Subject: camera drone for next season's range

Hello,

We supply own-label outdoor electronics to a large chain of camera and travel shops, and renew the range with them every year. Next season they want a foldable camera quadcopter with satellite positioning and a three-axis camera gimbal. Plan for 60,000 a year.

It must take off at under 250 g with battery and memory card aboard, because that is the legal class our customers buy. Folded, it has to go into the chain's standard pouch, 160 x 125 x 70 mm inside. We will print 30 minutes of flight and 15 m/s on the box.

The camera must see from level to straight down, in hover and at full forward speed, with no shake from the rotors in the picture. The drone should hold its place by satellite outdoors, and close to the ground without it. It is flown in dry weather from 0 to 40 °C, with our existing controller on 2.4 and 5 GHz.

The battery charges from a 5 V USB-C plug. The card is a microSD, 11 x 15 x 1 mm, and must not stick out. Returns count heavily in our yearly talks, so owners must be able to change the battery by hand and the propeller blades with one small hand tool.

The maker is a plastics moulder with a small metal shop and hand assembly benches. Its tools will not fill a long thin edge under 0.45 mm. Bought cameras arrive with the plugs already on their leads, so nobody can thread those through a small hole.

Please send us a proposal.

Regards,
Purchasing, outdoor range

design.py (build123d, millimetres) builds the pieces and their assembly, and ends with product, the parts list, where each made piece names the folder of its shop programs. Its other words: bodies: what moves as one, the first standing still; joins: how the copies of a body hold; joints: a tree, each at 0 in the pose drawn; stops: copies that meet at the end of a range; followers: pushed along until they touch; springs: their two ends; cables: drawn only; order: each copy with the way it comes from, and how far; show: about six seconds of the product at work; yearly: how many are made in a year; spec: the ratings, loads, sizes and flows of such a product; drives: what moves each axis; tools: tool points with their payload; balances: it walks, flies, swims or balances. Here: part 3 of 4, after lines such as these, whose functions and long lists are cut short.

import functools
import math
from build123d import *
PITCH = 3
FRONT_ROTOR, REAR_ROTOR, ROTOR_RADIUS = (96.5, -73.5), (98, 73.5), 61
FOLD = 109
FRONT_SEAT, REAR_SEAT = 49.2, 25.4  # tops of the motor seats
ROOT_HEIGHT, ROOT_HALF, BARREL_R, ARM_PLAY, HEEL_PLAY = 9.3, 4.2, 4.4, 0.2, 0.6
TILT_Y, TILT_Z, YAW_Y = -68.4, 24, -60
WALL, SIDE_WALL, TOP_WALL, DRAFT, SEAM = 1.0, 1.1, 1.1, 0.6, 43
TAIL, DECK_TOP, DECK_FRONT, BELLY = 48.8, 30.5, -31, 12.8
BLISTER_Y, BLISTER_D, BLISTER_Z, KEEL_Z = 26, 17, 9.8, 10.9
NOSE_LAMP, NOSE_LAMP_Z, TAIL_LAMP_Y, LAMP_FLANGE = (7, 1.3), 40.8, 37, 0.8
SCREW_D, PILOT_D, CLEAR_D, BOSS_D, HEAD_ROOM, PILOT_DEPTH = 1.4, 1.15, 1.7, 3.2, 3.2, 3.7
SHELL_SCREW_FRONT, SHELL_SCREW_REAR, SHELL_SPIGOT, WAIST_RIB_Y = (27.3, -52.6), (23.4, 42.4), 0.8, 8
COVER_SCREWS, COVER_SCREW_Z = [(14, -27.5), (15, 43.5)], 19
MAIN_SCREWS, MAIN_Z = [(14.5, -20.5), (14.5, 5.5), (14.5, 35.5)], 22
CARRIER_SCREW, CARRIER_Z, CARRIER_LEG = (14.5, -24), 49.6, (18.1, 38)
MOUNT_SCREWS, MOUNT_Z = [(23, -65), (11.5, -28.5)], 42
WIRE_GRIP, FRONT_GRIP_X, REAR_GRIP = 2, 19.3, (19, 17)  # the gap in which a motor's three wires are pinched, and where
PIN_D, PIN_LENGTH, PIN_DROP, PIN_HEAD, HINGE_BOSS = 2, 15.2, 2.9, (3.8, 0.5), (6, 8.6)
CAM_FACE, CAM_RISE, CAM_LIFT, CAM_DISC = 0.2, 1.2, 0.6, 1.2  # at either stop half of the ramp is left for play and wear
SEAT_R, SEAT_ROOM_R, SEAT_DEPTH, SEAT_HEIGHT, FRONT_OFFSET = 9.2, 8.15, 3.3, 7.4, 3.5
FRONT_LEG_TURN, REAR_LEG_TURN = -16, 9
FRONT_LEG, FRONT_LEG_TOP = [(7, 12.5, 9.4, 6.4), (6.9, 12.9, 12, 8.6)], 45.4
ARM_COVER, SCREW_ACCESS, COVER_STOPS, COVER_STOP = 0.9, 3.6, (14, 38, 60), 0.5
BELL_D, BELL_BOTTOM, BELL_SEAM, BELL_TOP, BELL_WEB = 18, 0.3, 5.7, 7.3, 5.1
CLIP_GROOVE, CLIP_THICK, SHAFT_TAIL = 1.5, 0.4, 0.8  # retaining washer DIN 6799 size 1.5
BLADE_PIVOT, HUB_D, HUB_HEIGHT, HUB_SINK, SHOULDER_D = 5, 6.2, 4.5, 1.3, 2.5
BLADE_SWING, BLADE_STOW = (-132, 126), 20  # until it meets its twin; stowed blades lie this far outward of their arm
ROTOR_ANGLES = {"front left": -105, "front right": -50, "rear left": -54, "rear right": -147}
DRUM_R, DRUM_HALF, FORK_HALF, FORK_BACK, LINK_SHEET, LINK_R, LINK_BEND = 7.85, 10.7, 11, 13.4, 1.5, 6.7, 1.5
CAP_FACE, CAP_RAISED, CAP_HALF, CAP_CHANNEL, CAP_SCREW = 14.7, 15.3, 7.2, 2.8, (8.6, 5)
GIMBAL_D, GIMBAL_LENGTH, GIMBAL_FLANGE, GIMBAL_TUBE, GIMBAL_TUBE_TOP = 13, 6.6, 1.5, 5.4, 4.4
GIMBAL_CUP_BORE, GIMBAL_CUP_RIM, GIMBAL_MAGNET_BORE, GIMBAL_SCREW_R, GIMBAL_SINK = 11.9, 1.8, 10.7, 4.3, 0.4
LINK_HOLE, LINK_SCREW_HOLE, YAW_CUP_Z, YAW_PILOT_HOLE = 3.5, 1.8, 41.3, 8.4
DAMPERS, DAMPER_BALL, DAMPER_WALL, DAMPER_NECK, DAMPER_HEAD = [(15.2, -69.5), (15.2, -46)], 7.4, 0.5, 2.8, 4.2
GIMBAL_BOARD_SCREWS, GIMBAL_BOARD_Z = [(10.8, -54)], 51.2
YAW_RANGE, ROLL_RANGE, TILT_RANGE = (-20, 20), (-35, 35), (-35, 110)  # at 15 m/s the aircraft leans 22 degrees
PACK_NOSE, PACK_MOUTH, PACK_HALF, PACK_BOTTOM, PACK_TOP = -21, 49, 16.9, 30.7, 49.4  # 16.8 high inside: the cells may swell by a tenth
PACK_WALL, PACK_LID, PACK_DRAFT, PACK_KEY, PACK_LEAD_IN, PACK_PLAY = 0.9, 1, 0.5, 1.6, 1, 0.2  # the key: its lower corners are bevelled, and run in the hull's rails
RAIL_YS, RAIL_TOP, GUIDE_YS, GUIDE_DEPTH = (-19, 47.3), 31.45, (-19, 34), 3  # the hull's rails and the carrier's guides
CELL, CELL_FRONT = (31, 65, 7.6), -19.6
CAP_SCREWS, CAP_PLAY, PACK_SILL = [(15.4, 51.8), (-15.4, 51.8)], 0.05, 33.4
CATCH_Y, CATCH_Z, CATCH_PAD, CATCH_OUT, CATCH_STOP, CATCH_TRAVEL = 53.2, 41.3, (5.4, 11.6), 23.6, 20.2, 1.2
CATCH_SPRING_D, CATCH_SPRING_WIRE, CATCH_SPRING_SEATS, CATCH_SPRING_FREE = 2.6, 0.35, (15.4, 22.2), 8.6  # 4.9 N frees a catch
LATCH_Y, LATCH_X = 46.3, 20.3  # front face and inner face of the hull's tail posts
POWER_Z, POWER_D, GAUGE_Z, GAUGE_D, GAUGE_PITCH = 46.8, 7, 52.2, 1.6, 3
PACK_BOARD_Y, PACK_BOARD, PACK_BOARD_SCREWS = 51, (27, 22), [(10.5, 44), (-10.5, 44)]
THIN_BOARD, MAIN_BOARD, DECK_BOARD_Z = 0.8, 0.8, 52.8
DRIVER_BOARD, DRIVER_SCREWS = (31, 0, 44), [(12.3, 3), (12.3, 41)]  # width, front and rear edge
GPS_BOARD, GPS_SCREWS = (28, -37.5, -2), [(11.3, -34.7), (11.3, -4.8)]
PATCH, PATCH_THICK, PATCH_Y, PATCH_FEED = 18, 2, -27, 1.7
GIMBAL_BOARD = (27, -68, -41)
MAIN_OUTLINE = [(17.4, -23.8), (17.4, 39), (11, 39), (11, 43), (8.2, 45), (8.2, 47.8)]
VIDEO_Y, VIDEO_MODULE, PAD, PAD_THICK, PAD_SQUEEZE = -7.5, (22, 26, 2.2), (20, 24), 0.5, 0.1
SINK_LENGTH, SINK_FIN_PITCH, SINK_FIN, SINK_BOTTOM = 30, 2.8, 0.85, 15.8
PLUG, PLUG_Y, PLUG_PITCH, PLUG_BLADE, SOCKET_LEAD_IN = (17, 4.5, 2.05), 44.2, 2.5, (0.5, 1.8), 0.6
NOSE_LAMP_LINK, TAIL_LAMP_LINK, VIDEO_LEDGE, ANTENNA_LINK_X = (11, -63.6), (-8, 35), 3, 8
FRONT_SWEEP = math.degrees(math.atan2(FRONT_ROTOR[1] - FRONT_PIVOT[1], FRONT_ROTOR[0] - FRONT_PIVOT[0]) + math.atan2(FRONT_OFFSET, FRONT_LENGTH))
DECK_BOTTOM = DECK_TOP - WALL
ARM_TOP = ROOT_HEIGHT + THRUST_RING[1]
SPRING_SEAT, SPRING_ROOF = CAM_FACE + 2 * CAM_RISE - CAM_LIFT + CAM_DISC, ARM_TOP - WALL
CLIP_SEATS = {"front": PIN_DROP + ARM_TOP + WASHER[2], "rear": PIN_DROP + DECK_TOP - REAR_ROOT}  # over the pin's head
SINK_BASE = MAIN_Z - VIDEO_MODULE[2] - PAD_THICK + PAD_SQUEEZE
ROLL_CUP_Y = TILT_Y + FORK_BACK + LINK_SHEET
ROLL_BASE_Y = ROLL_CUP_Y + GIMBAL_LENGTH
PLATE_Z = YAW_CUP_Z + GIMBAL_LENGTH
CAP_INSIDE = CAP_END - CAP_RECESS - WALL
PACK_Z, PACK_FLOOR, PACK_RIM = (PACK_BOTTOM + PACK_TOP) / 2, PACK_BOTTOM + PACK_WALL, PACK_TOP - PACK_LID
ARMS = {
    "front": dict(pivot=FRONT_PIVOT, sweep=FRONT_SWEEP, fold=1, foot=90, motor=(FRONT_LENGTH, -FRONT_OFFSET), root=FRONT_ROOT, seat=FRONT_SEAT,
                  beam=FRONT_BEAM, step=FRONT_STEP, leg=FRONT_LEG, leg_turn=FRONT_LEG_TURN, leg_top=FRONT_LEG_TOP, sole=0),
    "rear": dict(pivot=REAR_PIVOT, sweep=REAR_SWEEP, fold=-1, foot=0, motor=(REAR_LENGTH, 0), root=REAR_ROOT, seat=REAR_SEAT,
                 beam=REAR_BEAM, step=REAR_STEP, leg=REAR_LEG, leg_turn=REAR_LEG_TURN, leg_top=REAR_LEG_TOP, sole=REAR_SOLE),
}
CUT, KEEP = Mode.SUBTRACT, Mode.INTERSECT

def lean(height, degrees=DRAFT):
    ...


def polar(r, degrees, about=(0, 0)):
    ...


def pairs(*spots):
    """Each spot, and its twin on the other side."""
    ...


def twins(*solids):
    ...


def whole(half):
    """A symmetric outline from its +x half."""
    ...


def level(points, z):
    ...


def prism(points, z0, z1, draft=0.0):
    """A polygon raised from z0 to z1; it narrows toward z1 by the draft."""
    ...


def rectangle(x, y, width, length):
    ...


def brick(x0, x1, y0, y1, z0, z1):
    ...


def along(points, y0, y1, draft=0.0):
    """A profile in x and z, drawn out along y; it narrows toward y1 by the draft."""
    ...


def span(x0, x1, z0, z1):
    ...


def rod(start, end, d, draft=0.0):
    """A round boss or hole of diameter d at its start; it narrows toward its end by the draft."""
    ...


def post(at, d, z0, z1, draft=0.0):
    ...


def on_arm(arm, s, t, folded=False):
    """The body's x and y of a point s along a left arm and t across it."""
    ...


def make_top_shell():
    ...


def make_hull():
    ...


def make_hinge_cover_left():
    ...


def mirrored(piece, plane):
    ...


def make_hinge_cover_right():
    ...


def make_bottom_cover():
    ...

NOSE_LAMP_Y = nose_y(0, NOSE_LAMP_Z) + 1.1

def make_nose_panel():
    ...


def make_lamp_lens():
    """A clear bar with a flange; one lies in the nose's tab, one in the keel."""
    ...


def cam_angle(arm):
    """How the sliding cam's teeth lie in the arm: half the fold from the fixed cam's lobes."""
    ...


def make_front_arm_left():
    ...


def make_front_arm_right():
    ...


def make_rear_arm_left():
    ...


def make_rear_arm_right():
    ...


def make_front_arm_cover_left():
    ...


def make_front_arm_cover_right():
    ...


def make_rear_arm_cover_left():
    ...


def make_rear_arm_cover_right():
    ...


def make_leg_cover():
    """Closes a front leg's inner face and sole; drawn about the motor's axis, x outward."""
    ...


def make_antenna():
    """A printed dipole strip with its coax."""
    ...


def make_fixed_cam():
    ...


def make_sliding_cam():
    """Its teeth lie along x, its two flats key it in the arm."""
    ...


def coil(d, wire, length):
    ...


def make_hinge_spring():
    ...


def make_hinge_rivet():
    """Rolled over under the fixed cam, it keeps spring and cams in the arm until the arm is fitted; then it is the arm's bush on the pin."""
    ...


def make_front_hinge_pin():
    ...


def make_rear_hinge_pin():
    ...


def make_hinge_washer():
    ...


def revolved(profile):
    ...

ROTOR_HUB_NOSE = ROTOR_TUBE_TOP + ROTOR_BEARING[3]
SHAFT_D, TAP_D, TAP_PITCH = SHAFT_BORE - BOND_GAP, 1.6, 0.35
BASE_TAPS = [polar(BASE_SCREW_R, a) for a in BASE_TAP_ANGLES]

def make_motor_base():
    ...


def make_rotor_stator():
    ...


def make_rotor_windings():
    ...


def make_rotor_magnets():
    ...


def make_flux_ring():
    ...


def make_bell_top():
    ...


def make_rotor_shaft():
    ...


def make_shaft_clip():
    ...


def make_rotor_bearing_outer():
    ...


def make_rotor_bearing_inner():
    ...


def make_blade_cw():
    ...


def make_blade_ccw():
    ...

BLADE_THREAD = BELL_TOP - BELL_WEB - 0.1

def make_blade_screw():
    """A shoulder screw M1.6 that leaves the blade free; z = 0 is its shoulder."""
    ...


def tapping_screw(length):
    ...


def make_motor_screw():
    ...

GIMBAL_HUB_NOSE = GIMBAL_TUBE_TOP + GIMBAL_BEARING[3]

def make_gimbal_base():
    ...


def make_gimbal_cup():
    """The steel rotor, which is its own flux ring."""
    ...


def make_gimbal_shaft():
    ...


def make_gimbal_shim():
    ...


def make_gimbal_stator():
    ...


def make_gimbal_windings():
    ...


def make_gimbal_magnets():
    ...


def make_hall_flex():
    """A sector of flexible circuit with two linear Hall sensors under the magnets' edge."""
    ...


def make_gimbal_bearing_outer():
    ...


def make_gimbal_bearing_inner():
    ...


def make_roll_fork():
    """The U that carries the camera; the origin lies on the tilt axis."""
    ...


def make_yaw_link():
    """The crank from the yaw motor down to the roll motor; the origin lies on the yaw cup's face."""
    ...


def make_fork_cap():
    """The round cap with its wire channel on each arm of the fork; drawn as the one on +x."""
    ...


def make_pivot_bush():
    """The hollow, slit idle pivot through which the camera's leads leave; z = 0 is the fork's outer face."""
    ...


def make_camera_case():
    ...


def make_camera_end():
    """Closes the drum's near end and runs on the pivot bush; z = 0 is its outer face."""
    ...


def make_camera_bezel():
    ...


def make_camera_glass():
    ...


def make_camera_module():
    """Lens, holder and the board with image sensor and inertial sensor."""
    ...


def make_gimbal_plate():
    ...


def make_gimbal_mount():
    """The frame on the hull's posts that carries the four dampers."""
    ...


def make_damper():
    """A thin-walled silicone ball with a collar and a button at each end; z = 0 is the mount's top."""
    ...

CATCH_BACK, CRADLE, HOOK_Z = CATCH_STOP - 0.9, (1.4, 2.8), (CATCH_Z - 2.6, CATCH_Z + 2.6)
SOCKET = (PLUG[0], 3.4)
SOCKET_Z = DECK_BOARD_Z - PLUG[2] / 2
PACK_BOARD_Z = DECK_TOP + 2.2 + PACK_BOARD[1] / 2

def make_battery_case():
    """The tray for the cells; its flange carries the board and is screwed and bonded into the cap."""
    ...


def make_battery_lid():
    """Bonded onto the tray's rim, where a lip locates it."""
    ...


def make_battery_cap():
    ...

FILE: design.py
@functools.cache
def make_catch_left():
    """A release button with a dimpled face, and the hook that holds the battery in."""
    width, height = CATCH_PAD
    back, front, rear = CATCH_BACK, PACK_MOUTH + WALL + 0.08, CAP_INSIDE - 0.08
    with BuildPart() as catch:
        with BuildSketch(Plane.YZ.offset(CATCH_STOP)):
            with Locations((CATCH_Y, CATCH_Z)):
                RectangleRounded(width, height, 1.2)
        extrude(amount=CATCH_OUT - CATCH_STOP, taper=1)
        add(brick(back, CATCH_STOP, front, rear, CATCH_Z - height / 2 + 0.9, CATCH_Z + height / 2 + 1.1))
        add([brick(back - 2.9, back, front, rear, CATCH_Z + k * (CRADLE[1] + 0.08), CATCH_Z + k * (CRADLE[1] + 1)) for k in (1, -1)])  # guides
        hook = [(back, CATCH_Y), (CATCH_STOP, CATCH_Y), (CATCH_STOP, LATCH_Y - 0.1), (CATCH_STOP + 0.85, LATCH_Y - 0.1), (CATCH_STOP + 0.85, LATCH_Y - 0.6), (CATCH_STOP - 0.2, LATCH_Y - 2.6), (back, LATCH_Y - 2.6)]
        add(prism(hook, *HOOK_Z))
        add(rod((back - 1, CATCH_Y, CATCH_Z), (CATCH_SPRING_SEATS[1], CATCH_Y, CATCH_Z), CATCH_SPRING_D + 0.3), mode=CUT)
        add([brick(back - 1, CATCH_SPRING_SEATS[1], CATCH_Y - 1.5, CATCH_Y + 1.5, CATCH_Z + k * 3.9, CATCH_Z + k * 4.9) for k in (1, -1)], mode=CUT)
        with BuildSketch(Plane.YZ.offset(CATCH_OUT)):
            with Locations((CATCH_Y, CATCH_Z)):
                with GridLocations(1.2, 1.2, 4, 9):
                    Circle(0.36)
        extrude(amount=-0.35, mode=CUT)
    return catch.part


def make_catch_right():
    return mirrored(make_catch_left(), Plane.YZ)


def make_catch_spring():
    return coil(CATCH_SPRING_D, CATCH_SPRING_WIRE, CATCH_SPRING_SEATS[1] - CATCH_SPRING_SEATS[0])


SWITCH_HEIGHT, SWITCH_BODY, SWITCH_TRAVEL, PLUNGER = 1.5, (4.2, 2.8, 1.1), 0.25, (1.6, 0.75)

BUTTON_GAP = 0.3  # more than cap, tray, board and switch scatter together, so that no button stays pressed


def make_power_button():
    """z points out of the tail, from the cap's inner face."""
    r, stem = POWER_D / 2, CAP_INSIDE - PACK_BOARD_Y - THIN_BOARD - SWITCH_HEIGHT - BUTTON_GAP
    return revolved([(0, -stem), (0.9, -stem), (1, 0.5), (r - 1, 0.5), (r - 0.95, -0.9), (r + 0.7, -0.9), (r + 0.7, 0), (r, 0), (r, 1.3), (r - 0.3, 1.6), (0, 1.6)])


def make_power_switch():
    with BuildPart() as switch:
        Box(*SWITCH_BODY, align=(Align.CENTER, Align.CENTER, Align.MIN))
        with Locations((0, 0, SWITCH_HEIGHT - PLUNGER[1] - SWITCH_TRAVEL)):
            Cylinder(PLUNGER[0] / 2 + 0.03, SWITCH_HEIGHT, align=(Align.CENTER, Align.CENTER, Align.MIN), mode=CUT)
    return switch.part


def make_switch_plunger():
    """The switch's moving part: its dome presses it outward, against the button's stem."""
    with BuildPart() as plunger:
        with Locations((0, 0, SWITCH_HEIGHT)):
            Cylinder(PLUNGER[0] / 2, PLUNGER[1], align=(Align.CENTER, Align.CENTER, Align.MAX))
    return plunger.part


def make_gauge_lens():
    """Four light guides on a bar, for the charge lamps; z as for the button."""
    with BuildPart() as lens:
        Box(4 * GAUGE_PITCH, 2, 1.2, align=(Align.CENTER, Align.CENTER, Align.MAX))
        with GridLocations(GAUGE_PITCH, 0, 4, 1):
            Cylinder(GAUGE_D / 2 - 0.15, WALL, align=(Align.CENTER, Align.CENTER, Align.MIN))
            Cylinder(GAUGE_D / 2 - 0.15, 3, align=(Align.CENTER, Align.CENTER, Align.MAX))
    return lens.part


def make_cell():
    with BuildPart() as cell:
        Box(*CELL, align=(Align.CENTER, Align.MIN, Align.CENTER))
        fillet(cell.edges().filter_by(Axis.Y), 1.6)
    return cell.part


PLUG_XS = [(k - 2.5) * PLUG_PITCH for k in range(6)]


def make_battery_plug():
    """Six blades in a housing under the driver board."""
    with BuildPart() as plug:
        add(brick(-PLUG[0] / 2, PLUG[0] / 2, PLUG_Y - PLUG[1], PLUG_Y, DECK_BOARD_Z - PLUG[2], DECK_BOARD_Z))
        add([along(rectangle(x, SOCKET_Z, *PLUG_BLADE), PLUG_Y - 0.5, PLUG_Y + 4) for x in PLUG_XS])
    return plug.part


def make_battery_socket():
    """Each slot has a funnel, and is higher than its blade, so that the contacts carry none of the pack's weight."""
    mouth, width, height = PLUG_Y + 0.3, PLUG_BLADE[0] + 0.04, PLUG_BLADE[1] + 0.8
    stations = (mouth, width + 2 * SOCKET_LEAD_IN, height + 0.5), (mouth + 1, width, height), (PLUG_Y + 4.5, width, height)
    with BuildPart() as socket:
        add(brick(-SOCKET[0] / 2, SOCKET[0] / 2, mouth, PACK_BOARD_Y, SOCKET_Z - SOCKET[1] / 2, SOCKET_Z + SOCKET[1] / 2))
        add([Solid.make_loft([Wire.make_polygon([(u, y, v) for u, v in rectangle(x, SOCKET_Z, *size)]) for y, *size in stations], ruled=True) for x in PLUG_XS], mode=CUT)
    return socket.part


# ================================================================ carrier, boards and what they carry
@functools.cache
def make_carrier():
    """The roof of the battery bay, on which the driver and GPS boards stand; its two skirts guide the pack and keep it off the wires."""
    top, (x, y), guide = CARRIER_Z + 0.9, CARRIER_LEG, PACK_HALF + PACK_PLAY
    plan = whole([(13.6, -37.2), (13.6, -29), (16.7, -26), (16.7, -21), (guide + 0.9, GUIDE_YS[0]), (guide + 0.9, GUIDE_YS[1]), (x + 0.7, GUIDE_YS[1] + 0.8), (x + 0.7, 42), (14.6, 43.6)])
    bosses, rib = pairs(*DRIVER_SCREWS, *GPS_SCREWS), GPS_SCREWS[0][0]
    with BuildPart() as carrier:
        add(prism(plan, CARRIER_Z, top))
        with BuildSketch(Plane.XY.offset(CARRIER_Z)):
            with Locations((0, -18.8)):
                RectangleRounded(17, 32, 2)
            with Locations((0, 21.5)):
                RectangleRounded(26, 29, 2)
        extrude(amount=2, mode=CUT)
        add(twins(prism(span(guide, guide + WALL, *GUIDE_YS), top, CARRIER_Z - GUIDE_DEPTH, DRAFT)))
        add([post(at, BOSS_D, CARRIER_Z + 0.3, DECK_BOARD_Z) for at in bosses])
        add(twins(brick(rib - 0.65, rib + 0.65, GPS_SCREWS[0][1], GPS_SCREWS[1][1], CARRIER_Z + 0.3, DECK_BOARD_Z - 0.3)))
        jaw = FRONT_GRIP_X - WIRE_GRIP / 2  # pinches the front motor's wires against the hull's wall
        finger = [(16.5, top), (jaw, top), (jaw, 47), (jaw - 0.4, 46.2), (jaw - 0.95, 46.2), (jaw - 1, CARRIER_Z), (16.5, CARRIER_Z)]
        add(twins(along(finger, CARRIER_SCREW[1] - 1.2, CARRIER_SCREW[1] + 1.2)))
        barb = [(x - 0.5, DECK_TOP + 1), (x + 0.5, DECK_TOP + 1), (x + 0.5, DECK_BOTTOM - 0.05), (x + 1.5, DECK_BOTTOM - 0.05), (x + 1.5, DECK_BOTTOM - 0.45), (x + 0.1, DECK_BOTTOM - 2.2), (x - 0.5, DECK_BOTTOM - 2.2)]
        add(twins(prism(rectangle(x, y, 1, 6), DECK_TOP, CARRIER_Z + 0.3, -0.5), along(barb, y - 1.5, y + 1.5)))
        add([post(at, PILOT_D, 45, 60) for at in bosses] + [post(at, CLEAR_D, 45, 60) for at in pairs(CARRIER_SCREW)], mode=CUT)
    return carrier.part


def bare_board(outline, holes, thickness):
    with BuildPart() as board:
        with BuildSketch() as plan:
            add(Face(level(outline, 0)))
            fillet(plan.vertices(), 1)
            with Locations(*holes):
                Circle(CLEAR_D / 2, mode=CUT)
        extrude(amount=thickness, dir=(0, 0, 1))
    return board.part


def board_plan(width, front, rear):
    return rectangle(0, (front + rear) / 2, width, rear - front)


def make_main_board():
    return bare_board(whole(MAIN_OUTLINE), pairs(*MAIN_SCREWS), MAIN_BOARD)


def make_driver_board():
    return bare_board(board_plan(*DRIVER_BOARD), pairs(*DRIVER_SCREWS), THIN_BOARD)


def make_gps_board():
    return bare_board(board_plan(*GPS_BOARD), pairs(*GPS_SCREWS), THIN_BOARD)


def make_gimbal_board():
    return bare_board(board_plan(*GIMBAL_BOARD), pairs(*GIMBAL_BOARD_SCREWS), THIN_BOARD)


def make_battery_board():
    """Its parts face the tail; its y is the body's z."""
    return bare_board(rectangle(0, 0, *PACK_BOARD), [(x, z - PACK_BOARD_Z) for x, z in PACK_BOARD_SCREWS], THIN_BOARD)


def make_gps_patch():
    with BuildPart() as patch:
        Box(PATCH, PATCH, PATCH_THICK, align=(Align.CENTER, Align.CENTER, Align.MIN))
        chamfer(patch.edges().filter_by(Axis.Z), 1.2)
        Box(PATCH - 4, PATCH - 4, PATCH_THICK + 0.05, align=(Align.CENTER, Align.CENTER, Align.MIN))
        with Locations((0, PATCH_FEED, PATCH_THICK)):
            Cylinder(1.1, 0.9)
    return patch.part


def make_video_module():
    """Camera processor and radio under one shield can; the sockets for camera and antennas stand on a ledge ahead of it."""
    ledge = -(VIDEO_MODULE[1] + VIDEO_LEDGE) / 2
    with BuildPart() as module:
        Box(*VIDEO_MODULE, align=(Align.CENTER, Align.CENTER, Align.MAX))
        fillet(module.edges().filter_by(Axis.Z), 1)
        with Locations((0, ledge, 0)):
            Box(VIDEO_MODULE[0] - 2, VIDEO_LEDGE, THIN_BOARD, align=(Align.CENTER, Align.CENTER, Align.MAX))
        with Locations((0, ledge, -THIN_BOARD)):
            Box(10, 2.2, 1, align=(Align.CENTER, Align.CENTER, Align.MAX))
            with Locations(*pairs((ANTENNA_LINK_X, 0))):
                Cylinder(0.9, 1, align=(Align.CENTER, Align.CENTER, Align.MAX))
    return module.part


def make_thermal_pad():
    with BuildPart() as pad:
        Box(*PAD, PAD_THICK, align=(Align.CENTER, Align.CENTER, Align.MAX))
    return pad.part


def sink_profile():
    """The extrusion's section in x and z: two feet on the board, a base on the pad, and fins."""
    base, foot, edge = SINK_BASE, MAIN_Z - 1, VIDEO_MODULE[0] / 2 + 0.6
    half = [(edge, base), (edge, MAIN_Z), (MAIN_SCREWS[0][0] + 2.4, MAIN_Z), (MAIN_SCREWS[0][0] + 2.4, foot), (edge + 1, foot), (edge + 1, SINK_BOTTOM), (edge + 0.1, SINK_BOTTOM), (edge + 0.1, base - SINK_FIN)]
    for x in ((k + 0.5) * SINK_FIN_PITCH for k in (3, 2, 1, 0)):
        half += [(x + SINK_FIN / 2 - 0.4, base - SINK_FIN), (x + SINK_FIN / 2 - 0.4, SINK_BOTTOM), (x - SINK_FIN / 2 - 0.4, SINK_BOTTOM), (x - SINK_FIN / 2 - 0.4, base - SINK_FIN)]
    return whole(half)


def make_heat_sink():
    with BuildPart() as sink:
        add(along(sink_profile(), VIDEO_Y - SINK_LENGTH / 2, VIDEO_Y + SINK_LENGTH / 2))
        with Locations(*[(*at, MAIN_Z) for at in pairs(*MAIN_SCREWS[:2])]):
            Hole(CLEAR_D / 2, 2)
    return sink.part


def make_flow_module():
    """Optical-flow camera and time-of-flight rangefinder in one block; z = 0 lies on the main board."""
    reach = MAIN_Z - BLISTER_Z - WALL - 0.4
    with BuildPart() as module:
        Box(13, 10, 5, align=(Align.CENTER, Align.CENTER, Align.MAX))
        with Locations((-2.7, 0)):
            Cylinder(2.4, reach, align=(Align.CENTER, Align.CENTER, Align.MAX))
        with Locations((2.9, 0)):
            Box(3.2, 5.6, reach, align=(Align.CENTER, Align.CENTER, Align.MAX))
    return module.part


def make_status_lamp():
    with BuildPart() as lamp:
        Box(5, NOSE_LAMP[1] - 0.1, 1, align=(Align.CENTER, Align.CENTER, Align.MIN))
    return lamp.part


# ================================================================ where everything stands
SOLE_HEEL = polar(FRONT_LEG[0][2] / 2, FRONT_SWEEP + FRONT_LEG_TURN + 90, polar(FRONT_LEG[0][0], FRONT_SWEEP + FRONT_LEG_TURN, FRONT_ROTOR))
STAND = Pos(0, 0, SOLE_HEEL[1] * math.sin(math.radians(PITCH))) * Rot(-PITCH, 0, 0)
CORNERS = [("front", 1), ("front", -1), ("rear", 1), ("rear", -1)]
FLIP = Rot(180, 0, 0)
CLOCKWISE, ANTICLOCKWISE = (0, 3), (1, 2)


def corner_name(end, side):
    return f"{end} {'left' if side > 0 else 'right'}"


def sided(side, spot, z, angle):
    """A place on the left, or its twin on the right."""
    return STAND * Pos(side * spot[0], spot[1], z) * Rot(0, 0, angle if side > 0 else 180 - angle)


def aimed(origin, z_dir, x_dir):
    return STAND * Plane(origin, x_dir=x_dir, z_dir=z_dir).location


def screwed(spots, z, upward=False):
    return [STAND * Pos(*at, z) * (FLIP if upward else Location()) for at in spots]


ARM_AT = [sided(side, ARMS[end]["pivot"], 0, ARMS[end]["sweep"]) for end, side in CORNERS]
FIXED_CAM_AT = [sided(side, ARMS[end]["pivot"], ARMS[end]["root"], ARMS[end]["foot"]) for end, side in CORNERS]
SLIDING_CAM_AT = [sided(side, ARMS[end]["pivot"], ARMS[end]["root"], ARMS[end]["sweep"] + cam_angle(ARMS[end])) for end, side in CORNERS]
SEAT_AT = [sided(side, on_arm(ARMS[end], *ARMS[end]["motor"]), ARMS[end]["seat"], ARMS[end]["sweep"] + ARMS[end]["leg_turn"]) for end, side in CORNERS]
ROTOR_AT = [sided(1, (side * x, y), ARMS[end]["seat"], ROTOR_ANGLES[corner_name(end, side)]) for end, side in CORNERS for x, y in [on_arm(ARMS[end], *ARMS[end]["motor"])]]
BLADE_AT = [[rotor * Rot(0, 0, turn) * Pos(BLADE_PIVOT, 0, BELL_TOP) for turn in (0, 180)] for rotor in ROTOR_AT]
ROTOR_BEARINGS = [Pos(0, 0, -SEAT_DEPTH), Pos(0, 0, ROTOR_HUB_NOSE) * FLIP]
PIN_AT = [place * Pos(0, 0, -PIN_DROP) for place in FIXED_CAM_AT]
HINGE_CLIP_AT = [sided(side, ARMS[end]["pivot"], ARMS[end]["root"] - PIN_DROP + CLIP_SEATS[end], 0) for end, side in CORNERS]
# yaw, roll and tilt motors
GIMBAL_BASE_AT = [aimed((0, YAW_Y, PLATE_Z), (0, 0, -1), (1, 0, 0)), aimed((0, ROLL_BASE_Y, TILT_Z), (0, -1, 0), (1, 0, 0)), aimed((FORK_HALF, TILT_Y, TILT_Z), (-1, 0, 0), (0, 1, 0))]
GIMBAL_CUP_AT = [base * Rot(0, 0, turn) for base, turn in zip(GIMBAL_BASE_AT, (90, 0, 90))]
GIMBAL_BEARINGS = [Pos(0, 0, GIMBAL_SINK), Pos(0, 0, GIMBAL_HUB_NOSE) * FLIP]
CAMERA_AT = STAND * Pos(0, TILT_Y, TILT_Z)
FORK_CAP_AT = [CAMERA_AT, CAMERA_AT * Rot(0, 180, 0)]
NOSE_LAMP_AT = aimed((0, NOSE_LAMP_Y, NOSE_LAMP_Z), (0, 1, 0), (1, 0, 0))
TAIL_LAMP_AT = STAND * Pos(0, TAIL_LAMP_Y, KEEL_Z + WALL)
CATCH_SPRING_AT = [aimed((side * CATCH_SPRING_SEATS[0], CATCH_Y, CATCH_Z), (side, 0, 0), (0, 1, 0)) for side in (1, -1)]


def tailward(x, y, z):
    """A place whose z points out of the tail and whose y points up."""
    return aimed((x, y, z), (0, 1, 0), (-1, 0, 0))


if __name__ == "__main__":
    fixed_cam, sliding_cam, hinge_spring = make_fixed_cam(), make_sliding_cam(), make_hinge_spring()
    front_pin, rear_pin, hinge_washer, hinge_rivet = make_front_hinge_pin(), make_rear_hinge_pin(), make_hinge_washer(), make_hinge_rivet()
    rotor_base, rotor_stator, rotor_windings, rotor_magnets = make_motor_base(), make_rotor_stator(), make_rotor_windings(), make_rotor_magnets()
    flux_ring, bell_top, rotor_shaft, shaft_clip = make_flux_ring(), make_bell_top(), make_rotor_shaft(), make_shaft_clip()
    rotor_outer, rotor_inner, gimbal_outer, gimbal_inner = make_rotor_bearing_outer(), make_rotor_bearing_inner(), make_gimbal_bearing_outer(), make_gimbal_bearing_inner()
    blade_cw, blade_ccw, blade_screw, motor_screw = make_blade_cw(), make_blade_ccw(), make_blade_screw(), make_motor_screw()
    gimbal_base, gimbal_cup, gimbal_shaft, gimbal_shim = make_gimbal_base(), make_gimbal_cup(), make_gimbal_shaft(), make_gimbal_shim()
    gimbal_stator, gimbal_windings, gimbal_magnets, hall_flex = make_gimbal_stator(), make_gimbal_windings(), make_gimbal_magnets(), make_hall_flex()
    fork_cap, damper, leg_cover, antenna, cell = make_fork_cap(), make_damper(), make_leg_cover(), make_antenna(), make_cell()
    lamp_lens, status_lamp, catch_spring = make_lamp_lens(), make_status_lamp(), make_catch_spring()
    short_screw, screw, long_screw = tapping_screw(3), tapping_screw(4), tapping_screw(5)
    assembly = Compound(children=[
        STAND * make_hull(),  # Hull-1
        STAND * make_top_shell(),  # Top shell-1
        STAND * make_bottom_cover(),  # Bottom cover-1
        STAND * make_nose_panel(),  # Nose panel-1
        STAND * make_hinge_cover_left(),  # Left hinge cover-1
        STAND * make_hinge_cover_right(),  # Right hinge cover-1
        *[place * lamp_lens for place in (NOSE_LAMP_AT, TAIL_LAMP_AT)],  # Lamp lens
        *[place * Pos(0, 0, 1.2) * status_lamp for place in (NOSE_LAMP_AT, TAIL_LAMP_AT)],  # Status lamp
        *[place * screw for place in screwed(pairs(SHELL_SCREW_FRONT), SEAM - SHELL_SPIGOT - WALL, True) + screwed(pairs(SHELL_SCREW_REAR), DECK_BOTTOM, True)],  # Shell screw
        *[place * screw for place in screwed(pairs(*COVER_SCREWS), COVER_SCREW_Z - WALL, True)],  # Cover screw
        ARM_AT[0] * make_front_arm_left(),  # Front left arm-1
        ARM_AT[1] * make_front_arm_right(),  # Front right arm-1
        ARM_AT[2] * make_rear_arm_left(),  # Rear left arm-1
        ARM_AT[3] * make_rear_arm_right(),  # Rear right arm-1
        ARM_AT[0] * make_front_arm_cover_left(),  # Front left wire cover-1
        ARM_AT[1] * make_front_arm_cover_right(),  # Front right wire cover-1
        ARM_AT[2] * make_rear_arm_cover_left(),  # Rear left wire cover-1
        ARM_AT[3] * make_rear_arm_cover_right(),  # Rear right wire cover-1
        *[seat * Pos(0, 0, -FRONT_SEAT) * leg_cover for seat in SEAT_AT[:2]],  # Leg cover
        *[seat * Pos(FRONT_LEG[0][0] + ARM_COVER, 0, 4 - FRONT_SEAT) * antenna for seat in SEAT_AT[:2]],  # Antenna
        *[place * fixed_cam for place in FIXED_CAM_AT],  # Fixed cam
        *[place * sliding_cam for place in SLIDING_CAM_AT],  # Sliding cam
        *[place * Pos(0, 0, SPRING_SEAT) * hinge_spring for place in SLIDING_CAM_AT],  # Hinge spring
        *[place * hinge_rivet for place in SLIDING_CAM_AT],  # Hinge rivet
        *[place * front_pin for place in PIN_AT[:2]],  # Front hinge pin
        *[place * rear_pin for place in PIN_AT[2:]],  # Rear hinge pin
        *[place * Pos(0, 0, ARM_TOP) * hinge_washer for place in FIXED_CAM_AT[:2]],  # Hinge washer
        *[place * shaft_clip for place in HINGE_CLIP_AT],  # Hinge clip
        *[seat * rotor_base for seat in SEAT_AT],  # Motor base
        *[seat * rotor_stator for seat in SEAT_AT],  # Motor stator
        *[seat * rotor_windings for seat in SEAT_AT],  # Motor windings
        *[seat * place * rotor_outer for seat in SEAT_AT for place in ROTOR_BEARINGS],  # Motor bearing outer ring
        *[seat * place * rotor_inner for seat in SEAT_AT for place in ROTOR_BEARINGS],  # Motor bearing inner ring
        *[seat * Pos(*at, -SEAT_DEPTH - WALL) * FLIP * motor_screw for seat in SEAT_AT for at in BASE_TAPS],  # Motor screw, thread lock
        *[rotor * bell_top for rotor in ROTOR_AT],  # Bell top
        *[rotor * flux_ring for rotor in ROTOR_AT],  # Flux ring
        *[rotor * rotor_magnets for rotor in ROTOR_AT],  # Motor magnets
        *[rotor * rotor_shaft for rotor in ROTOR_AT],  # Motor shaft
        *[rotor * Pos(0, 0, -SEAT_DEPTH - CLIP_THICK - 0.05) * shaft_clip for rotor in ROTOR_AT],  # Shaft clip
        *[place * blade_cw for k in CLOCKWISE for place in BLADE_AT[k]],  # Propeller blade CW
        *[place * blade_ccw for k in ANTICLOCKWISE for place in BLADE_AT[k]],  # Propeller blade CCW
        *[place * blade_screw for places in BLADE_AT for place in places],  # Blade screw
        STAND * make_gimbal_mount(),  # Gimbal mount-1
        STAND * make_gimbal_plate(),  # Gimbal plate-1
        *[STAND * Pos(*at, MOUNT_Z + WALL) * damper for at in pairs(*DAMPERS)],  # Damper
        *[place * screw for place in screwed(pairs(*MOUNT_SCREWS), MOUNT_Z + WALL)],  # Mount screw
        STAND * Pos(0, YAW_Y, YAW_CUP_Z) * make_yaw_link(),  # Yaw link-1
        CAMERA_AT * make_roll_fork(),  # Roll fork-1
        *[place * fork_cap for place in FORK_CAP_AT],  # Fork cap
        *[cap * Pos(FORK_HALF + LINK_SHEET + 1.2, CAP_SCREW[0], k * CAP_SCREW[1]) * Rot(0, 90, 0) * short_screw for cap in FORK_CAP_AT for k in (1, -1)],  # Fork cap screw
        CAMERA_AT * Pos(-FORK_HALF - LINK_SHEET, 0, 0) * Rot(0, -90, 0) * make_pivot_bush(),  # Pivot bush-1
        *[base * gimbal_base for base in GIMBAL_BASE_AT],  # Gimbal motor base
        *[base * gimbal_stator for base in GIMBAL_BASE_AT],  # Gimbal stator
        *[base * gimbal_windings for base in GIMBAL_BASE_AT],  # Gimbal windings
        *[base * hall_flex for base in GIMBAL_BASE_AT],  # Hall encoder
        *[base * place * gimbal_outer for base in GIMBAL_BASE_AT for place in GIMBAL_BEARINGS],  # Gimbal bearing outer ring
        *[base * place * gimbal_inner for base in GIMBAL_BASE_AT for place in GIMBAL_BEARINGS],  # Gimbal bearing inner ring
        *[cup * gimbal_cup for cup in GIMBAL_CUP_AT],  # Gimbal rotor cup
        *[cup * gimbal_magnets for cup in GIMBAL_CUP_AT],  # Gimbal magnets
        *[cup * gimbal_shaft for cup in GIMBAL_CUP_AT],  # Gimbal shaft
        *[cup * Pos(0, 0, GIMBAL_HUB_NOSE) * gimbal_shim for cup in GIMBAL_CUP_AT],  # Gimbal shim
        *[base * Pos(k * GIMBAL_SCREW_R, 0, -LINK_SHEET) * FLIP * motor_screw for base in GIMBAL_BASE_AT for k in (1, -1)],  # Stator screw, nylon patch
        *[cup * Pos(k * GIMBAL_SCREW_R, 0, GIMBAL_LENGTH + LINK_SHEET) * motor_screw for cup in GIMBAL_CUP_AT for k in (1, -1)],  # Cup screw, nylon patch
        CAMERA_AT * make_camera_case(),  # Camera case-1
        CAMERA_AT * Pos(-DRUM_HALF, 0, 0) * Rot(0, 90, 0) * make_camera_end(),  # Camera end-1
        CAMERA_AT * make_camera_module(),  # Camera module-1
        CAMERA_AT * make_camera_bezel(),  # Camera bezel-1
        CAMERA_AT * make_camera_glass(),  # Camera window-1
        STAND * make_carrier(),  # Board carrier-1
        *[place * screw for place in screwed(pairs(CARRIER_SCREW), CARRIER_Z + 0.9)],  # Carrier screw
        STAND * Pos(0, 0, DECK_BOARD_Z) * make_driver_board(),  # Motor driver board-1
        STAND * make_battery_plug(),  # Battery plug-1
        STAND * Pos(0, 0, DECK_BOARD_Z) * make_gps_board(),  # GPS board-1
        STAND * Pos(0, PATCH_Y, DECK_BOARD_Z + THIN_BOARD) * make_gps_patch(),  # GPS patch antenna-1
        *[place * screw for place in screwed(pairs(*DRIVER_SCREWS, *GPS_SCREWS), DECK_BOARD_Z + THIN_BOARD)],  # Deck board screw
        STAND * Pos(0, 0, GIMBAL_BOARD_Z) * make_gimbal_board(),  # Gimbal board-1
        *[place * screw for place in screwed(pairs(*GIMBAL_BOARD_SCREWS), GIMBAL_BOARD_Z + THIN_BOARD)],  # Gimbal board screw
        STAND * Pos(0, 0, MAIN_Z) * make_main_board(),  # Main board-1
        STAND * Pos(0, VIDEO_Y, MAIN_Z) * make_video_module(),  # Video module-1
        STAND * Pos(0, VIDEO_Y, SINK_BASE + PAD_THICK) * make_thermal_pad(),  # Thermal pad-1
        STAND * make_heat_sink(),  # Heat sink-1
        STAND * Pos(0, BLISTER_Y, MAIN_Z) * make_flow_module(),  # Flow and range sensor-1
        *[place * long_screw for place in screwed(pairs(*MAIN_SCREWS[:2]), MAIN_Z - 1, True)],  # Heat sink screw
        *[place * screw for place in screwed(pairs(MAIN_SCREWS[2]), MAIN_Z, True)],  # Main board screw
        STAND * make_battery_case(),  # Battery case-1
        STAND * make_battery_lid(),  # Battery lid-1
        STAND * make_battery_cap(),  # Battery cap-1
        *[tailward(x, PACK_MOUTH - lean(2 * PACK_RIM - PACK_BOTTOM - z, PACK_DRAFT), z) * FLIP * screw for x, z in CAP_SCREWS],  # Battery cap screw
        *[STAND * Pos(0, CELL_FRONT, PACK_FLOOR + (k + 0.5) * CELL[2]) * cell for k in range(2)],  # Battery cell
        tailward(0, PACK_BOARD_Y, PACK_BOARD_Z) * make_battery_board(),  # Battery board-1
        STAND * make_battery_socket(),  # Battery socket-1
        *[tailward(x, PACK_BOARD_Y + THIN_BOARD, z) * screw for x, z in PACK_BOARD_SCREWS],  # Battery board screw
        tailward(0, PACK_BOARD_Y + THIN_BOARD, POWER_Z) * make_power_switch(),  # Power switch-1
        tailward(0, PACK_BOARD_Y + THIN_BOARD, POWER_Z) * make_switch_plunger(),  # Power switch plunger-1
        tailward(0, CAP_INSIDE, POWER_Z) * make_power_button(),  # Power button-1
        tailward(0, CAP_INSIDE, GAUGE_Z) * make_gauge_lens(),  # Gauge lens-1
        STAND * make_catch_left(),  # Left catch-1
        STAND * make_catch_right(),  # Right catch-1
        *[place * catch_spring for place in CATCH_SPRING_AT],  # Catch spring
    ])


# ================================================================ the product
def at(*point):
    """A point of the body, as the aircraft stands."""
    return [round(v, 3) for v in (STAND * Pos(*point)).position]


def way(*direction):
    return [round(v, 5) for v in (Rot(-PITCH, 0, 0) * Pos(Vector(direction).normalized())).position]


def spot(place, *point):
    return [round(v, 3) for v in (place * Pos(*point)).position]


def heading(place, *direction):
    return [round(v, 5) for v in (place * Pos(Vector(direction).normalized())).position - place.position]


def copies(piece, *numbers):
    return [f"{piece}-{n}" for n in numbers]


def share(piece, k, count):
    """The copies of a piece that belong to unit k, which has count of them."""
    return copies(piece, *range(k * count + 1, (k + 1) * count + 1))


def made(folder, material, finish, **more):
    return {"folder": folder, "material": material, "finish": finish, **more}


def bought(name, material, finish, grams, **more):
    return {"bought": name, "material": material, "finish": finish, "grams": grams, **more}


def put(names, direction=None, travel=25, **more):
    step = {"put": [names] if isinstance(names, str) else names, **more}
    return {**step, "from": direction, "travel": travel} if direction else step


UP, DOWN, FORE, AFT, LEFT, RIGHT = way(0, 0, 1), way(0, 0, -1), way(0, -1, 0), way(0, 1, 0), way(1, 0, 0), way(-1, 0, 0)
GREY, DARK, BLACK, ANODISED = "#a2a2a7 plastic", "#4b4b4e plastic", "#232325 plastic", "black anodised"
NAMES = [corner_name(*corner) for corner in CORNERS]
ARM = [f"{name.capitalize()} arm-1" for name in NAMES]
PINS = [*share("Front hinge pin", 0, 2), *share("Rear hinge pin", 0, 2)]
WIRE_COVER = [f"{name.capitalize()} wire cover-1" for name in NAMES]
BLADES = {k: share(piece, n, 2) for piece, hand in (("Propeller blade CW", CLOCKWISE), ("Propeller blade CCW", ANTICLOCKWISE)) for n, k in enumerate(hand)}
SCREW_PLACES = ["Shell screw", "Cover screw", "Mount screw", "Carrier screw", "Deck board screw", "Gimbal board screw", "Main board screw", "Battery board screw", "Battery cap screw"]
MOTOR_SCREW, STATOR_SCREW, CUP_SCREW = "Motor screw, thread lock", "Stator screw, nylon patch", "Cup screw, nylon patch"  # no liquid lock near polycarbonate
ROTOR_STATOR = "wound stator for a 1503 brushless outrunner motor, 9 teeth, 2700 KV, 7.7 V, 4 A, sensorless"
GIMBAL_WOUND = "wound stator for a 1002 brushless gimbal motor, 9 teeth, 12 ohm"
TACTILE = "tactile switch 4.2 x 2.8 x 1.5, 12 V 50 mA, snap dome 1.6 N, 0.25 travel"
ROTOR_BALLS, GIMBAL_BALLS = "flanged ball bearing MF52ZZ 2 x 5 x 2.5", "flanged ball bearing F672 2 x 4 x 1.2"

pieces = {
    "Hull": made("hull", "PC-ABS", GREY),
    "Top shell": made("top_shell", "PC-ABS", GREY),
    "Bottom cover": made("bottom_cover", "PC-ABS", GREY),
    "Nose panel": made("nose_panel", "PC-ABS", "#9a99a1 plastic"),
    "Left hinge cover": made("hinge_cover_left", "PC-ABS", GREY),
    "Right hinge cover": made("hinge_cover_right", "PC-ABS", GREY),
    "Lamp lens": made("lamp_lens", "PC", "clear"),
    "Status lamp": bought("side-view RGB LED with serial input, 3.3 V 20 mA, on a 50 mm lead with a 3-way JST SUR plug", "PBT-GF30", "white plastic", 0.05),
    **{f"{name.capitalize()} arm": made(f"{end}_arm_{name.split()[1]}", "PA6-GF30", GREY) for name, (end, _) in zip(NAMES, CORNERS)},
    **{f"{name.capitalize()} wire cover": made(f"{end}_arm_cover_{name.split()[1]}", "PA6-GF30", GREY) for name, (end, _) in zip(NAMES, CORNERS)},
    "Leg cover": made("leg_cover", "PA6-GF30", GREY),
    "Antenna": bought("printed dipole antenna 2.4 and 5 GHz with 0.81 coax and MHF plug", "FR4", "black plastic", 0.5),
    "Fixed cam": made("fixed_cam", "PA6-GF30", BLACK),
    "Sliding cam": made("sliding_cam", "acetal (POM)", "white plastic"),
    "Hinge spring": made("hinge_spring", "stainless spring steel 301", "stainless steel"),
    "Hinge rivet": bought("tubular rivet 2.5 x 0.2 x 11, flat head", "brass C260", "brass", 0.15, set=True),
    "Front hinge pin": made("front_hinge_pin", "stainless steel 420", "stainless steel"),
    "Rear hinge pin": made("rear_hinge_pin", "stainless steel 420", "stainless steel"),
    "Hinge washer": {"bought": "ISO7089 M2"},
    "Hinge clip": {"bought": "DIN6799 1.5"},
    "Motor base": made("motor_base", "aluminium 6061-T6", "aluminium"),

    "Motor stator": bought(ROTOR_STATOR, "electrical steel M270-35A", "blackened steel", 1.5),
    "Motor windings": bought(ROTOR_STATOR, "copper", "copper", 1.7),
    "Motor bearing outer ring": bought(ROTOR_BALLS, "stainless steel 420", "stainless steel", 0.17),
    "Motor bearing inner ring": bought(ROTOR_BALLS, "stainless steel 420", "stainless steel", 0.05),
    "Bell top": made("bell_top", "aluminium 6061-T6", "aluminium"),
    "Flux ring": made("flux_ring", "mild steel S235", "nickel"),
    "Motor magnets": bought("rotor magnet ring, 12 NdFeB N48H arcs, 15.2 x 16.8 x 3.4", "neodymium", "nickel", 0.8),
    "Motor shaft": made("rotor_shaft", "stainless steel 420", "stainless steel"),
    "Shaft clip": {"bought": "DIN6799 1.5"},
    "Propeller blade CW": made("blade_cw", "PA6", DARK),
    "Propeller blade CCW": made("blade_ccw", "PA6", DARK),
    "Blade screw": bought("shoulder screw M1.6, shoulder 2.5 x 3.3, cross recess, with thread lock", "stainless steel 304", "blackened steel", 0.2,
                          threads=[{"male": True, "d": TAP_D, "pitch": TAP_PITCH, "from": [0, 0, 0], "to": [0, 0, -BLADE_THREAD]}]),
    **{name: {"bought": "ISO7045 M1.6x3", "finish": "blackened steel"} for name in (MOTOR_SCREW, STATOR_SCREW, CUP_SCREW)},
    **{name: {"bought": "TAPPING 1.4x4"} for name in SCREW_PLACES},
    "Heat sink screw": {"bought": "TAPPING 1.4x5"},
    "Fork cap screw": {"bought": "TAPPING 1.4x3", "finish": "nickel"},
    "Gimbal mount": made("gimbal_mount", "PA6-GF30", BLACK),
    "Gimbal plate": made("gimbal_plate", "PC", BLACK),
    "Damper": made("damper", "silicone", "#3a3a3c rubber"),
    "Yaw link": made("yaw_link", "aluminium 5052-H32", ANODISED),
    "Roll fork": made("roll_fork", "aluminium 5052-H32", ANODISED),
    "Fork cap": made("fork_cap", "PC-ABS", BLACK),
    "Pivot bush": made("pivot_bush", "acetal (POM)", BLACK),
    "Gimbal motor base": made("gimbal_base", "aluminium 6061-T6", ANODISED),
    "Gimbal stator": bought(GIMBAL_WOUND, "electrical steel M270-35A", "blackened steel", 0.42),
    "Gimbal windings": bought(GIMBAL_WOUND, "copper", "copper", 0.3),
    "Hall encoder": bought("angle encoder: two linear Hall sensors on a flexible circuit, 3.3 V", "FR4", "#b87a1e plastic", 0.03),
    "Gimbal bearing outer ring": bought(GIMBAL_BALLS, "stainless steel 420", "stainless steel", 0.05),
    "Gimbal bearing inner ring": bought(GIMBAL_BALLS, "stainless steel 420", "stainless steel", 0.02),
    "Gimbal rotor cup": made("gimbal_cup", "free-cutting steel 11SMnPb30", "blackened steel"),
    "Gimbal magnets": bought("rotor magnet ring, 12 NdFeB N48H arcs, 10.7 x 11.9 x 2.3", "neodymium", "nickel", 0.3),
    "Gimbal shaft": made("gimbal_shaft", "stainless steel 420", "stainless steel"),
    "Gimbal shim": bought("shim ring 2 x 2.8 x 0.4", "stainless steel 304", "stainless steel", 0.01),
    "Camera case": made("camera_case", "PC-ABS", BLACK),
    "Camera end": made("camera_end", "PC-ABS", BLACK),
    "Camera module": bought("camera module, 1/2 inch 48 MP sensor, f/2.6 lens, with micro-coax lead, and inertial sensor on a socket of its own, 0.5 W", "glass", "#141a2a plastic", 2.2),
    "Camera bezel": made("camera_bezel", "PC-ABS", DARK),
    "Camera window": bought("coated cover glass 7 x 0.3", "glass", "clear", 0.03),
    "Board carrier": made("carrier", "PC-ABS", BLACK),
    "Motor driver board": made("driver_board", "FR4", "black plastic"),
    "Battery plug": bought("battery blade connector, 6 ways, 2.5 pitch, 8 A a way, plug", "PBT-GF30", "black plastic", 0.5),
    "GPS board": made("gps_board", "FR4", "black plastic"),
    "GPS patch antenna": bought("ceramic GPS patch antenna 18 x 18 x 2", "ceramic", "#d9a98a plastic", 2.8),
    "Gimbal board": made("gimbal_board", "FR4", "black plastic"),
    "Main board": made("main_board", "FR4", "black plastic"),
    "Video module": bought("shielded 4K video and 2.4/5 GHz radio module, 5 V 2.5 W", "FR4", "nickel", 3),
    "Thermal pad": made("thermal_pad", "silicone", "#5fb4e6 rubber"),
    "Heat sink": made("heat_sink", "aluminium 6063-T6", ANODISED),
    "Flow and range sensor": bought("optical-flow camera and time-of-flight rangefinder module, 3.3 V 0.2 W", "PC", "black plastic", 1),
    "Battery case": made("battery_case", "PC-ABS V0", DARK),
    "Battery lid": made("battery_lid", "PC-ABS V0", DARK),
    "Battery cap": made("battery_cap", "PC-ABS V0", "#8e8e93 plastic"),
    "Battery cell": bought("lithium polymer pouch cell 763165, 3.85 V 2.25 Ah 8.66 Wh, 10 C, with thermistor", "aluminium", "aluminium", 33),
    "Battery board": made("battery_board", "FR4", "green plastic"),
    "Battery socket": bought("battery blade socket, 6 ways, 2.5 pitch, 8 A a way, 0.6 lead-in", "PBT-GF30", "black plastic", 0.7),
    "Power switch": bought(TACTILE, "PBT-GF30", "nickel", 0.03),
    "Power switch plunger": bought(TACTILE, "PBT-GF30", "black plastic", 0.003),
    "Power button": made("power_button", "PC-ABS", DARK),
    "Gauge lens": made("gauge_lens", "PC", "clear"),
    "Left catch": made("catch_left", "acetal (POM)", GREY),
    "Right catch": made("catch_right", "acetal (POM)", GREY),
    "Catch spring": made("catch_spring", "stainless spring steel 301", "stainless steel"),
}


def gimbal_fixed(k):
    return [*(f"{piece}-{k + 1}" for piece in ("Gimbal motor base", "Gimbal stator", "Gimbal windings", "Hall encoder")), *share("Gimbal bearing outer ring", k, 2), *share(STATOR_SCREW, k, 2)]


def gimbal_moving(k):
    return [*(f"{piece}-{k + 1}" for piece in ("Gimbal rotor cup", "Gimbal magnets", "Gimbal shaft", "Gimbal shim")), *share("Gimbal bearing inner ring", k, 2), *share(CUP_SCREW, k, 2)]


def stowed(k):
    """A rotor and its blades as they are laid back, side by side, before the arm folds."""
    (end, side), name, hand = CORNERS[k], NAMES[k], 1 if k in CLOCKWISE else -1
    lie = ARMS[end]["sweep"] + 180 + ARMS[end]["fold"] * BLADE_STOW
    turn = (lie if side > 0 else 180 - lie) - 90 - ROTOR_ANGLES[name]
    return {f"{name} rotor": -hand * round((turn + 180) % 360 - 180), f"{name} blade 1": 90 * hand, f"{name} blade 2": -90 * hand}


bodies = {
    "frame": ["Hull-1"],
    "yaw link": ["Yaw link-1", *gimbal_moving(0), *gimbal_fixed(1)],
    "roll fork": ["Roll fork-1", "Pivot bush-1", *share("Fork cap", 0, 2), *share("Fork cap screw", 0, 4), *gimbal_moving(1), *gimbal_fixed(2)],
    "camera": ["Camera case-1", "Camera end-1", "Camera module-1", "Camera bezel-1", "Camera window-1", *gimbal_moving(2)],
    "battery": ["Battery case-1", "Battery lid-1", "Battery cap-1", "Battery board-1", "Battery socket-1", "Power switch-1", "Gauge lens-1",
                *share("Battery cell", 0, 2), *share("Battery board screw", 0, 2), *share("Battery cap screw", 0, 2), *share("Catch spring", 0, 2)],
    "left catch": ["Left catch-1"],
    "right catch": ["Right catch-1"],
    "power button": ["Power button-1"],
    "switch plunger": ["Power switch plunger-1"],
}
joins = [
    ["Nose panel-1", "Hull-1", "glue"], ["Left hinge cover-1", "Hull-1", "glue"], ["Right hinge cover-1", "Hull-1", "glue"],
    ["Lamp lens-1", "Nose panel-1", "glue"], ["Lamp lens-2", "Bottom cover-1", "glue"], ["Status lamp-1", "Lamp lens-1", "glue"], ["Status lamp-2", "Lamp lens-2", "glue"],
    ["Board carrier-1", "Hull-1", "snap"], ["Battery plug-1", "Motor driver board-1", "solder"], ["GPS patch antenna-1", "GPS board-1", "solder"],
    ["Video module-1", "Main board-1", "solder"], ["Flow and range sensor-1", "Main board-1", "solder"],
    ["Thermal pad-1", "Heat sink-1", "glue"],  # it clings by its own tack
    *[[damper_copy, plate, "snap"] for damper_copy in share("Damper", 0, 4) for plate in ("Gimbal mount-1", "Gimbal plate-1")],  # buttoned in; the plate floats on them
    ["Pivot bush-1", "Roll fork-1", "press"], ["Camera end-1", "Camera case-1", "glue"], ["Camera module-1", "Camera case-1", "glue"],
    ["Camera bezel-1", "Camera case-1", "glue"], ["Camera window-1", "Camera module-1", "glue"],
    ["Battery cap-1", "Battery case-1", "glue"], ["Battery lid-1", "Battery case-1", "glue"],
    ["Battery cell-1", "Battery cell-2", "glue"], ["Battery cell-1", "Battery case-1", "glue"],  # with double-sided tape
    ["Battery socket-1", "Battery board-1", "solder"], ["Power switch-1", "Battery board-1", "solder"], ["Gauge lens-1", "Battery cap-1", "glue"],
]
joints = [
    {"name": "gimbal yaw", "type": "hinge", "on": "frame", "moves": "yaw link", "at": at(0, YAW_Y, YAW_CUP_Z + 3), "axis": UP, "range": list(YAW_RANGE)},
    {"name": "gimbal roll", "type": "hinge", "on": "yaw link", "moves": "roll fork", "at": at(0, ROLL_CUP_Y + 3, TILT_Z), "axis": AFT, "range": list(ROLL_RANGE)},
    {"name": "gimbal tilt", "type": "hinge", "on": "roll fork", "moves": "camera", "at": at(0, TILT_Y, TILT_Z), "axis": LEFT, "range": list(TILT_RANGE)},
    {"name": "battery", "type": "slide", "on": "frame", "moves": "battery", "at": at(0, 15, PACK_Z), "axis": AFT, "range": [0, 72], "comes_out": True,
     "after": {"left catch": CATCH_TRAVEL, "right catch": CATCH_TRAVEL}, "holds_by": ["Left catch-1", "Hull-1"]},
    {"name": "power button", "type": "slide", "on": "battery", "moves": "power button", "at": at(0, CAP_INSIDE, POWER_Z), "axis": FORE, "range": [0, BUTTON_GAP + SWITCH_TRAVEL],
     "holds_by": "hand"},  # the switch's dome sends it back
    {"name": "power switch", "type": "slide", "on": "battery", "moves": "switch plunger", "at": at(0, PACK_BOARD_Y + THIN_BOARD + SWITCH_BODY[2], POWER_Z), "axis": FORE, "range": [0, SWITCH_TRAVEL]},
]
stops = [{"joint": "power button", "at": 0, "between": ["Power button-1", "Battery cap-1"]},
         {"joint": "power switch", "at": SWITCH_TRAVEL, "between": ["Power switch plunger-1", "Power switch-1"]}]
followers = [{"joint": "power switch", "between": ["Power switch plunger-1", "Power button-1"], "toward": -1}]
springs, drives, order = [], [], []
for n, (name, side) in enumerate((("left catch", 1), ("right catch", -1))):
    catch = f"{name.capitalize()}-1"
    joints.append({"name": name, "type": "slide", "on": "battery", "moves": name, "at": at(side * CATCH_STOP, CATCH_Y, CATCH_Z), "axis": way(-side, 0, 0), "range": [0, CATCH_TRAVEL]})
    stops += [{"joint": name, "at": end, "between": [catch, "Battery cap-1"]} for end in (0, CATCH_TRAVEL)]
    springs.append({"copy": f"Catch spring-{n + 1}", "from": ["battery", at(side * CATCH_SPRING_SEATS[0], CATCH_Y, CATCH_Z)], "to": [name, at(side * CATCH_SPRING_SEATS[1], CATCH_Y, CATCH_Z)]})

for k, (name, (end, side)) in enumerate(zip(NAMES, CORNERS)):
    n, arm, seat = k + 1, ARMS[end], SEAT_AT[k]
    outer, inner, screws = share("Motor bearing outer ring", k, 2), share("Motor bearing inner ring", k, 2), share(MOTOR_SCREW, k, 3)
    base, top, shaft, ring, magnets, clip = (f"{piece}-{n}" for piece in ("Motor base", "Bell top", "Motor shaft", "Flux ring", "Motor magnets", "Shaft clip"))
    stator, leg = [f"Motor stator-{n}", f"Motor windings-{n}"], [f"Leg cover-{n}", f"Antenna-{n}"] if end == "front" else []
    fixed, sliding, spring, rivet, pin_clip = (f"{piece}-{n}" for piece in ("Fixed cam", "Sliding cam", "Hinge spring", "Hinge rivet", "Hinge clip"))
    bodies[f"{name} arm"] = [ARM[k], WIRE_COVER[k], base, spring, rivet, *stator, *outer, *screws, *leg]
    bodies[f"{name} cam"] = [sliding]
    bodies[f"{name} rotor"] = [top, shaft, ring, magnets, clip, *inner, *share("Blade screw", k, 2)]
    joins += [[WIRE_COVER[k], ARM[k], "glue"], [stator[0], base, "glue"], [ring, top, "glue"], [shaft, top, "press"], [magnets, ring, "glue"], [clip, shaft, "snap"], [pin_clip, PINS[k], "snap"],
              [rivet, ARM[k], "press"], *[[copy, base, "press"] for copy in outer], *[[copy, shaft, "glue"] for copy in inner]]
    joins += [[leg[0], ARM[k], "glue"], [leg[1], leg[0], "glue"]] if leg else []
    joints += [
        {"name": f"{name} fold", "type": "hinge", "on": "frame", "moves": f"{name} arm", "at": spot(FIXED_CAM_AT[k], 0, 0, ROOT_HEIGHT / 2), "axis": way(0, 0, side * arm["fold"]),
         "range": [0, FOLD], "after": {**stowed(k), **({**stowed(k + 2), f"{NAMES[k + 2]} fold": FOLD} if end == "front" else {})}, "holds_by": [sliding, fixed], "lifted": True},
        {"name": f"{name} cam", "type": "slide", "on": f"{name} arm", "moves": f"{name} cam", "at": spot(FIXED_CAM_AT[k], 0, 0, SPRING_SEAT), "axis": UP, "range": [0, CAM_LIFT]},
        {"name": f"{name} rotor", "type": "hinge", "on": f"{name} arm", "moves": f"{name} rotor", "at": spot(seat, 0, 0, 0), "axis": DOWN if k in CLOCKWISE else UP},
    ]
    for b, (blade, place) in enumerate(zip(BLADES[k], BLADE_AT[k])):
        bodies[f"{name} blade {b + 1}"] = [blade]
        joints.append({"name": f"{name} blade {b + 1}", "type": "hinge", "on": f"{name} rotor", "moves": f"{name} blade {b + 1}", "at": spot(place, 0, 0, 2), "axis": UP if k in CLOCKWISE else DOWN,
                       "range": list(BLADE_SWING), "holds_by": "load"})  # spin straightens it
        stops += [{"joint": f"{name} blade {b + 1}", "at": angle, "between": [blade, BLADES[k][1 - b]]} for angle in BLADE_SWING]  # with its twin lying straight
    stops += [{"joint": f"{name} fold", "at": angle, "between": [ARM[k], "Hull-1"]} for angle in (0, FOLD)]
    followers.append({"joint": f"{name} cam", "between": [sliding, fixed], "toward": -1})
    springs.append({"copy": spring, "from": [f"{name} arm", spot(FIXED_CAM_AT[k], 0, 0, SPRING_ROOF)], "to": [f"{name} cam", spot(FIXED_CAM_AT[k], 0, 0, SPRING_SEAT)]})
    drives.append({"joint": f"{name} rotor", "by": [stator[0], magnets], "rated": 0.008, "peak": 0.014, "speed": 90000})
    order += [
        {"group": f"{name} bell", "steps": [put(top), put(ring, DOWN), put(magnets, DOWN), put(shaft, DOWN)]},
        {"group": f"{name} motor", "steps": [put(base), put([outer[0], inner[0]], DOWN), put([outer[1], inner[1]], UP), put(stator, UP), put(f"@{name} bell", UP),
                                             put(clip, heading(ROTOR_AT[k], -1, 0, 0), 12)]},
        *([{"group": f"{name} antenna", "steps": [put(leg[0]), put(leg[1], heading(seat, 1, 0, 0))]}] if leg else []),
        {"group": f"{name} arm", "steps": [put(ARM[k]), put(f"@{name} motor", UP), put(screws, DOWN, 10), put(WIRE_COVER[k], DOWN, 50),
                                           *([put(f"@{name} antenna", heading(seat, -1, 0, 0), 12)] if leg else []), put(spring, DOWN), put(sliding, DOWN), put(fixed, DOWN), put(rivet, UP)]},
    ]

for k, (name, rated) in enumerate((("yaw", 0.003), ("roll", 0.003), ("tilt", 0.003))):
    n, out, back = k + 1, heading(GIMBAL_BASE_AT[k], 0, 0, 1), heading(GIMBAL_BASE_AT[k], 0, 0, -1)
    base, stator, windings, hall, *outer = gimbal_fixed(k)[:6]
    cup, magnets, shaft, shim, *inner = gimbal_moving(k)[:6]
    joins += [[stator, base, "glue"], [hall, base, "glue"], [magnets, cup, "glue"], *[[copy, base, "press"] for copy in outer],
              *[[copy, shaft, "glue"] for copy in (cup, *inner)]]  # cured under a light end load, which squares the cup on its shim
    drives.append({"joint": f"gimbal {name}", "by": [stator, magnets], "rated": rated, "peak": 2 * rated, "speed": 100})
    order += [
        {"group": f"{name} cup", "steps": [put(cup), put(magnets, back)]},
        {"group": f"{name} motor", "steps": [put(base), put([outer[0], inner[0]], back), put([outer[1], inner[1]], out), put(hall, out), put([stator, windings], out),
                                             put(shaft, back), put(shim, out), put(f"@{name} cup", out)]},
    ]


def pinned(k):
    """A hinge's pin, and at once its washer and clip."""
    washer = [put(f"Hinge washer-{k + 1}", UP)] if CORNERS[k][0] == "front" else []
    return [put(PINS[k], DOWN, 35), *washer, put(f"Hinge clip-{k + 1}", path=[[3.5 * v for v in heading(HINGE_CLIP_AT[k], -1, 0, 0)], [30 * v for v in UP]])]


order += [
    {"group": "camera", "steps": [put("Camera case-1"), put("@tilt motor", LEFT), put(share(CUP_SCREW, 2, 2), RIGHT), put("Camera module-1", FORE), put("Camera end-1", RIGHT),
                                  put("Camera window-1", FORE), put("Camera bezel-1", FORE)]},
    {"group": "suspension", "steps": [put("Gimbal plate-1"), put("@yaw motor", DOWN), put(share(STATOR_SCREW, 0, 2), UP), put("Gimbal board-1", UP), put(share("Gimbal board screw", 0, 2), UP),
                                      put(share("Damper", 0, 4), DOWN), put("Gimbal mount-1", DOWN)]},
    {"group": "gimbal", "steps": [put("@suspension"), put("Yaw link-1", DOWN, 40), put(share(CUP_SCREW, 0, 2), DOWN, 40), put("@roll motor", FORE, 40), put(share(STATOR_SCREW, 1, 2), AFT, 30),
                                  put("Roll fork-1", FORE, 40), put(share(CUP_SCREW, 1, 2), FORE, 30), put("@camera", FORE, 30), put(share(STATOR_SCREW, 2, 2), LEFT), put("Pivot bush-1", RIGHT),
                                  put("Fork cap-1", LEFT), put("Fork cap-2", RIGHT), put(share("Fork cap screw", 0, 2), LEFT), put(share("Fork cap screw", 1, 2), RIGHT)]},
    {"group": "main board", "steps": [put("Main board-1"), put(["Video module-1", "Flow and range sensor-1"], DOWN)]},
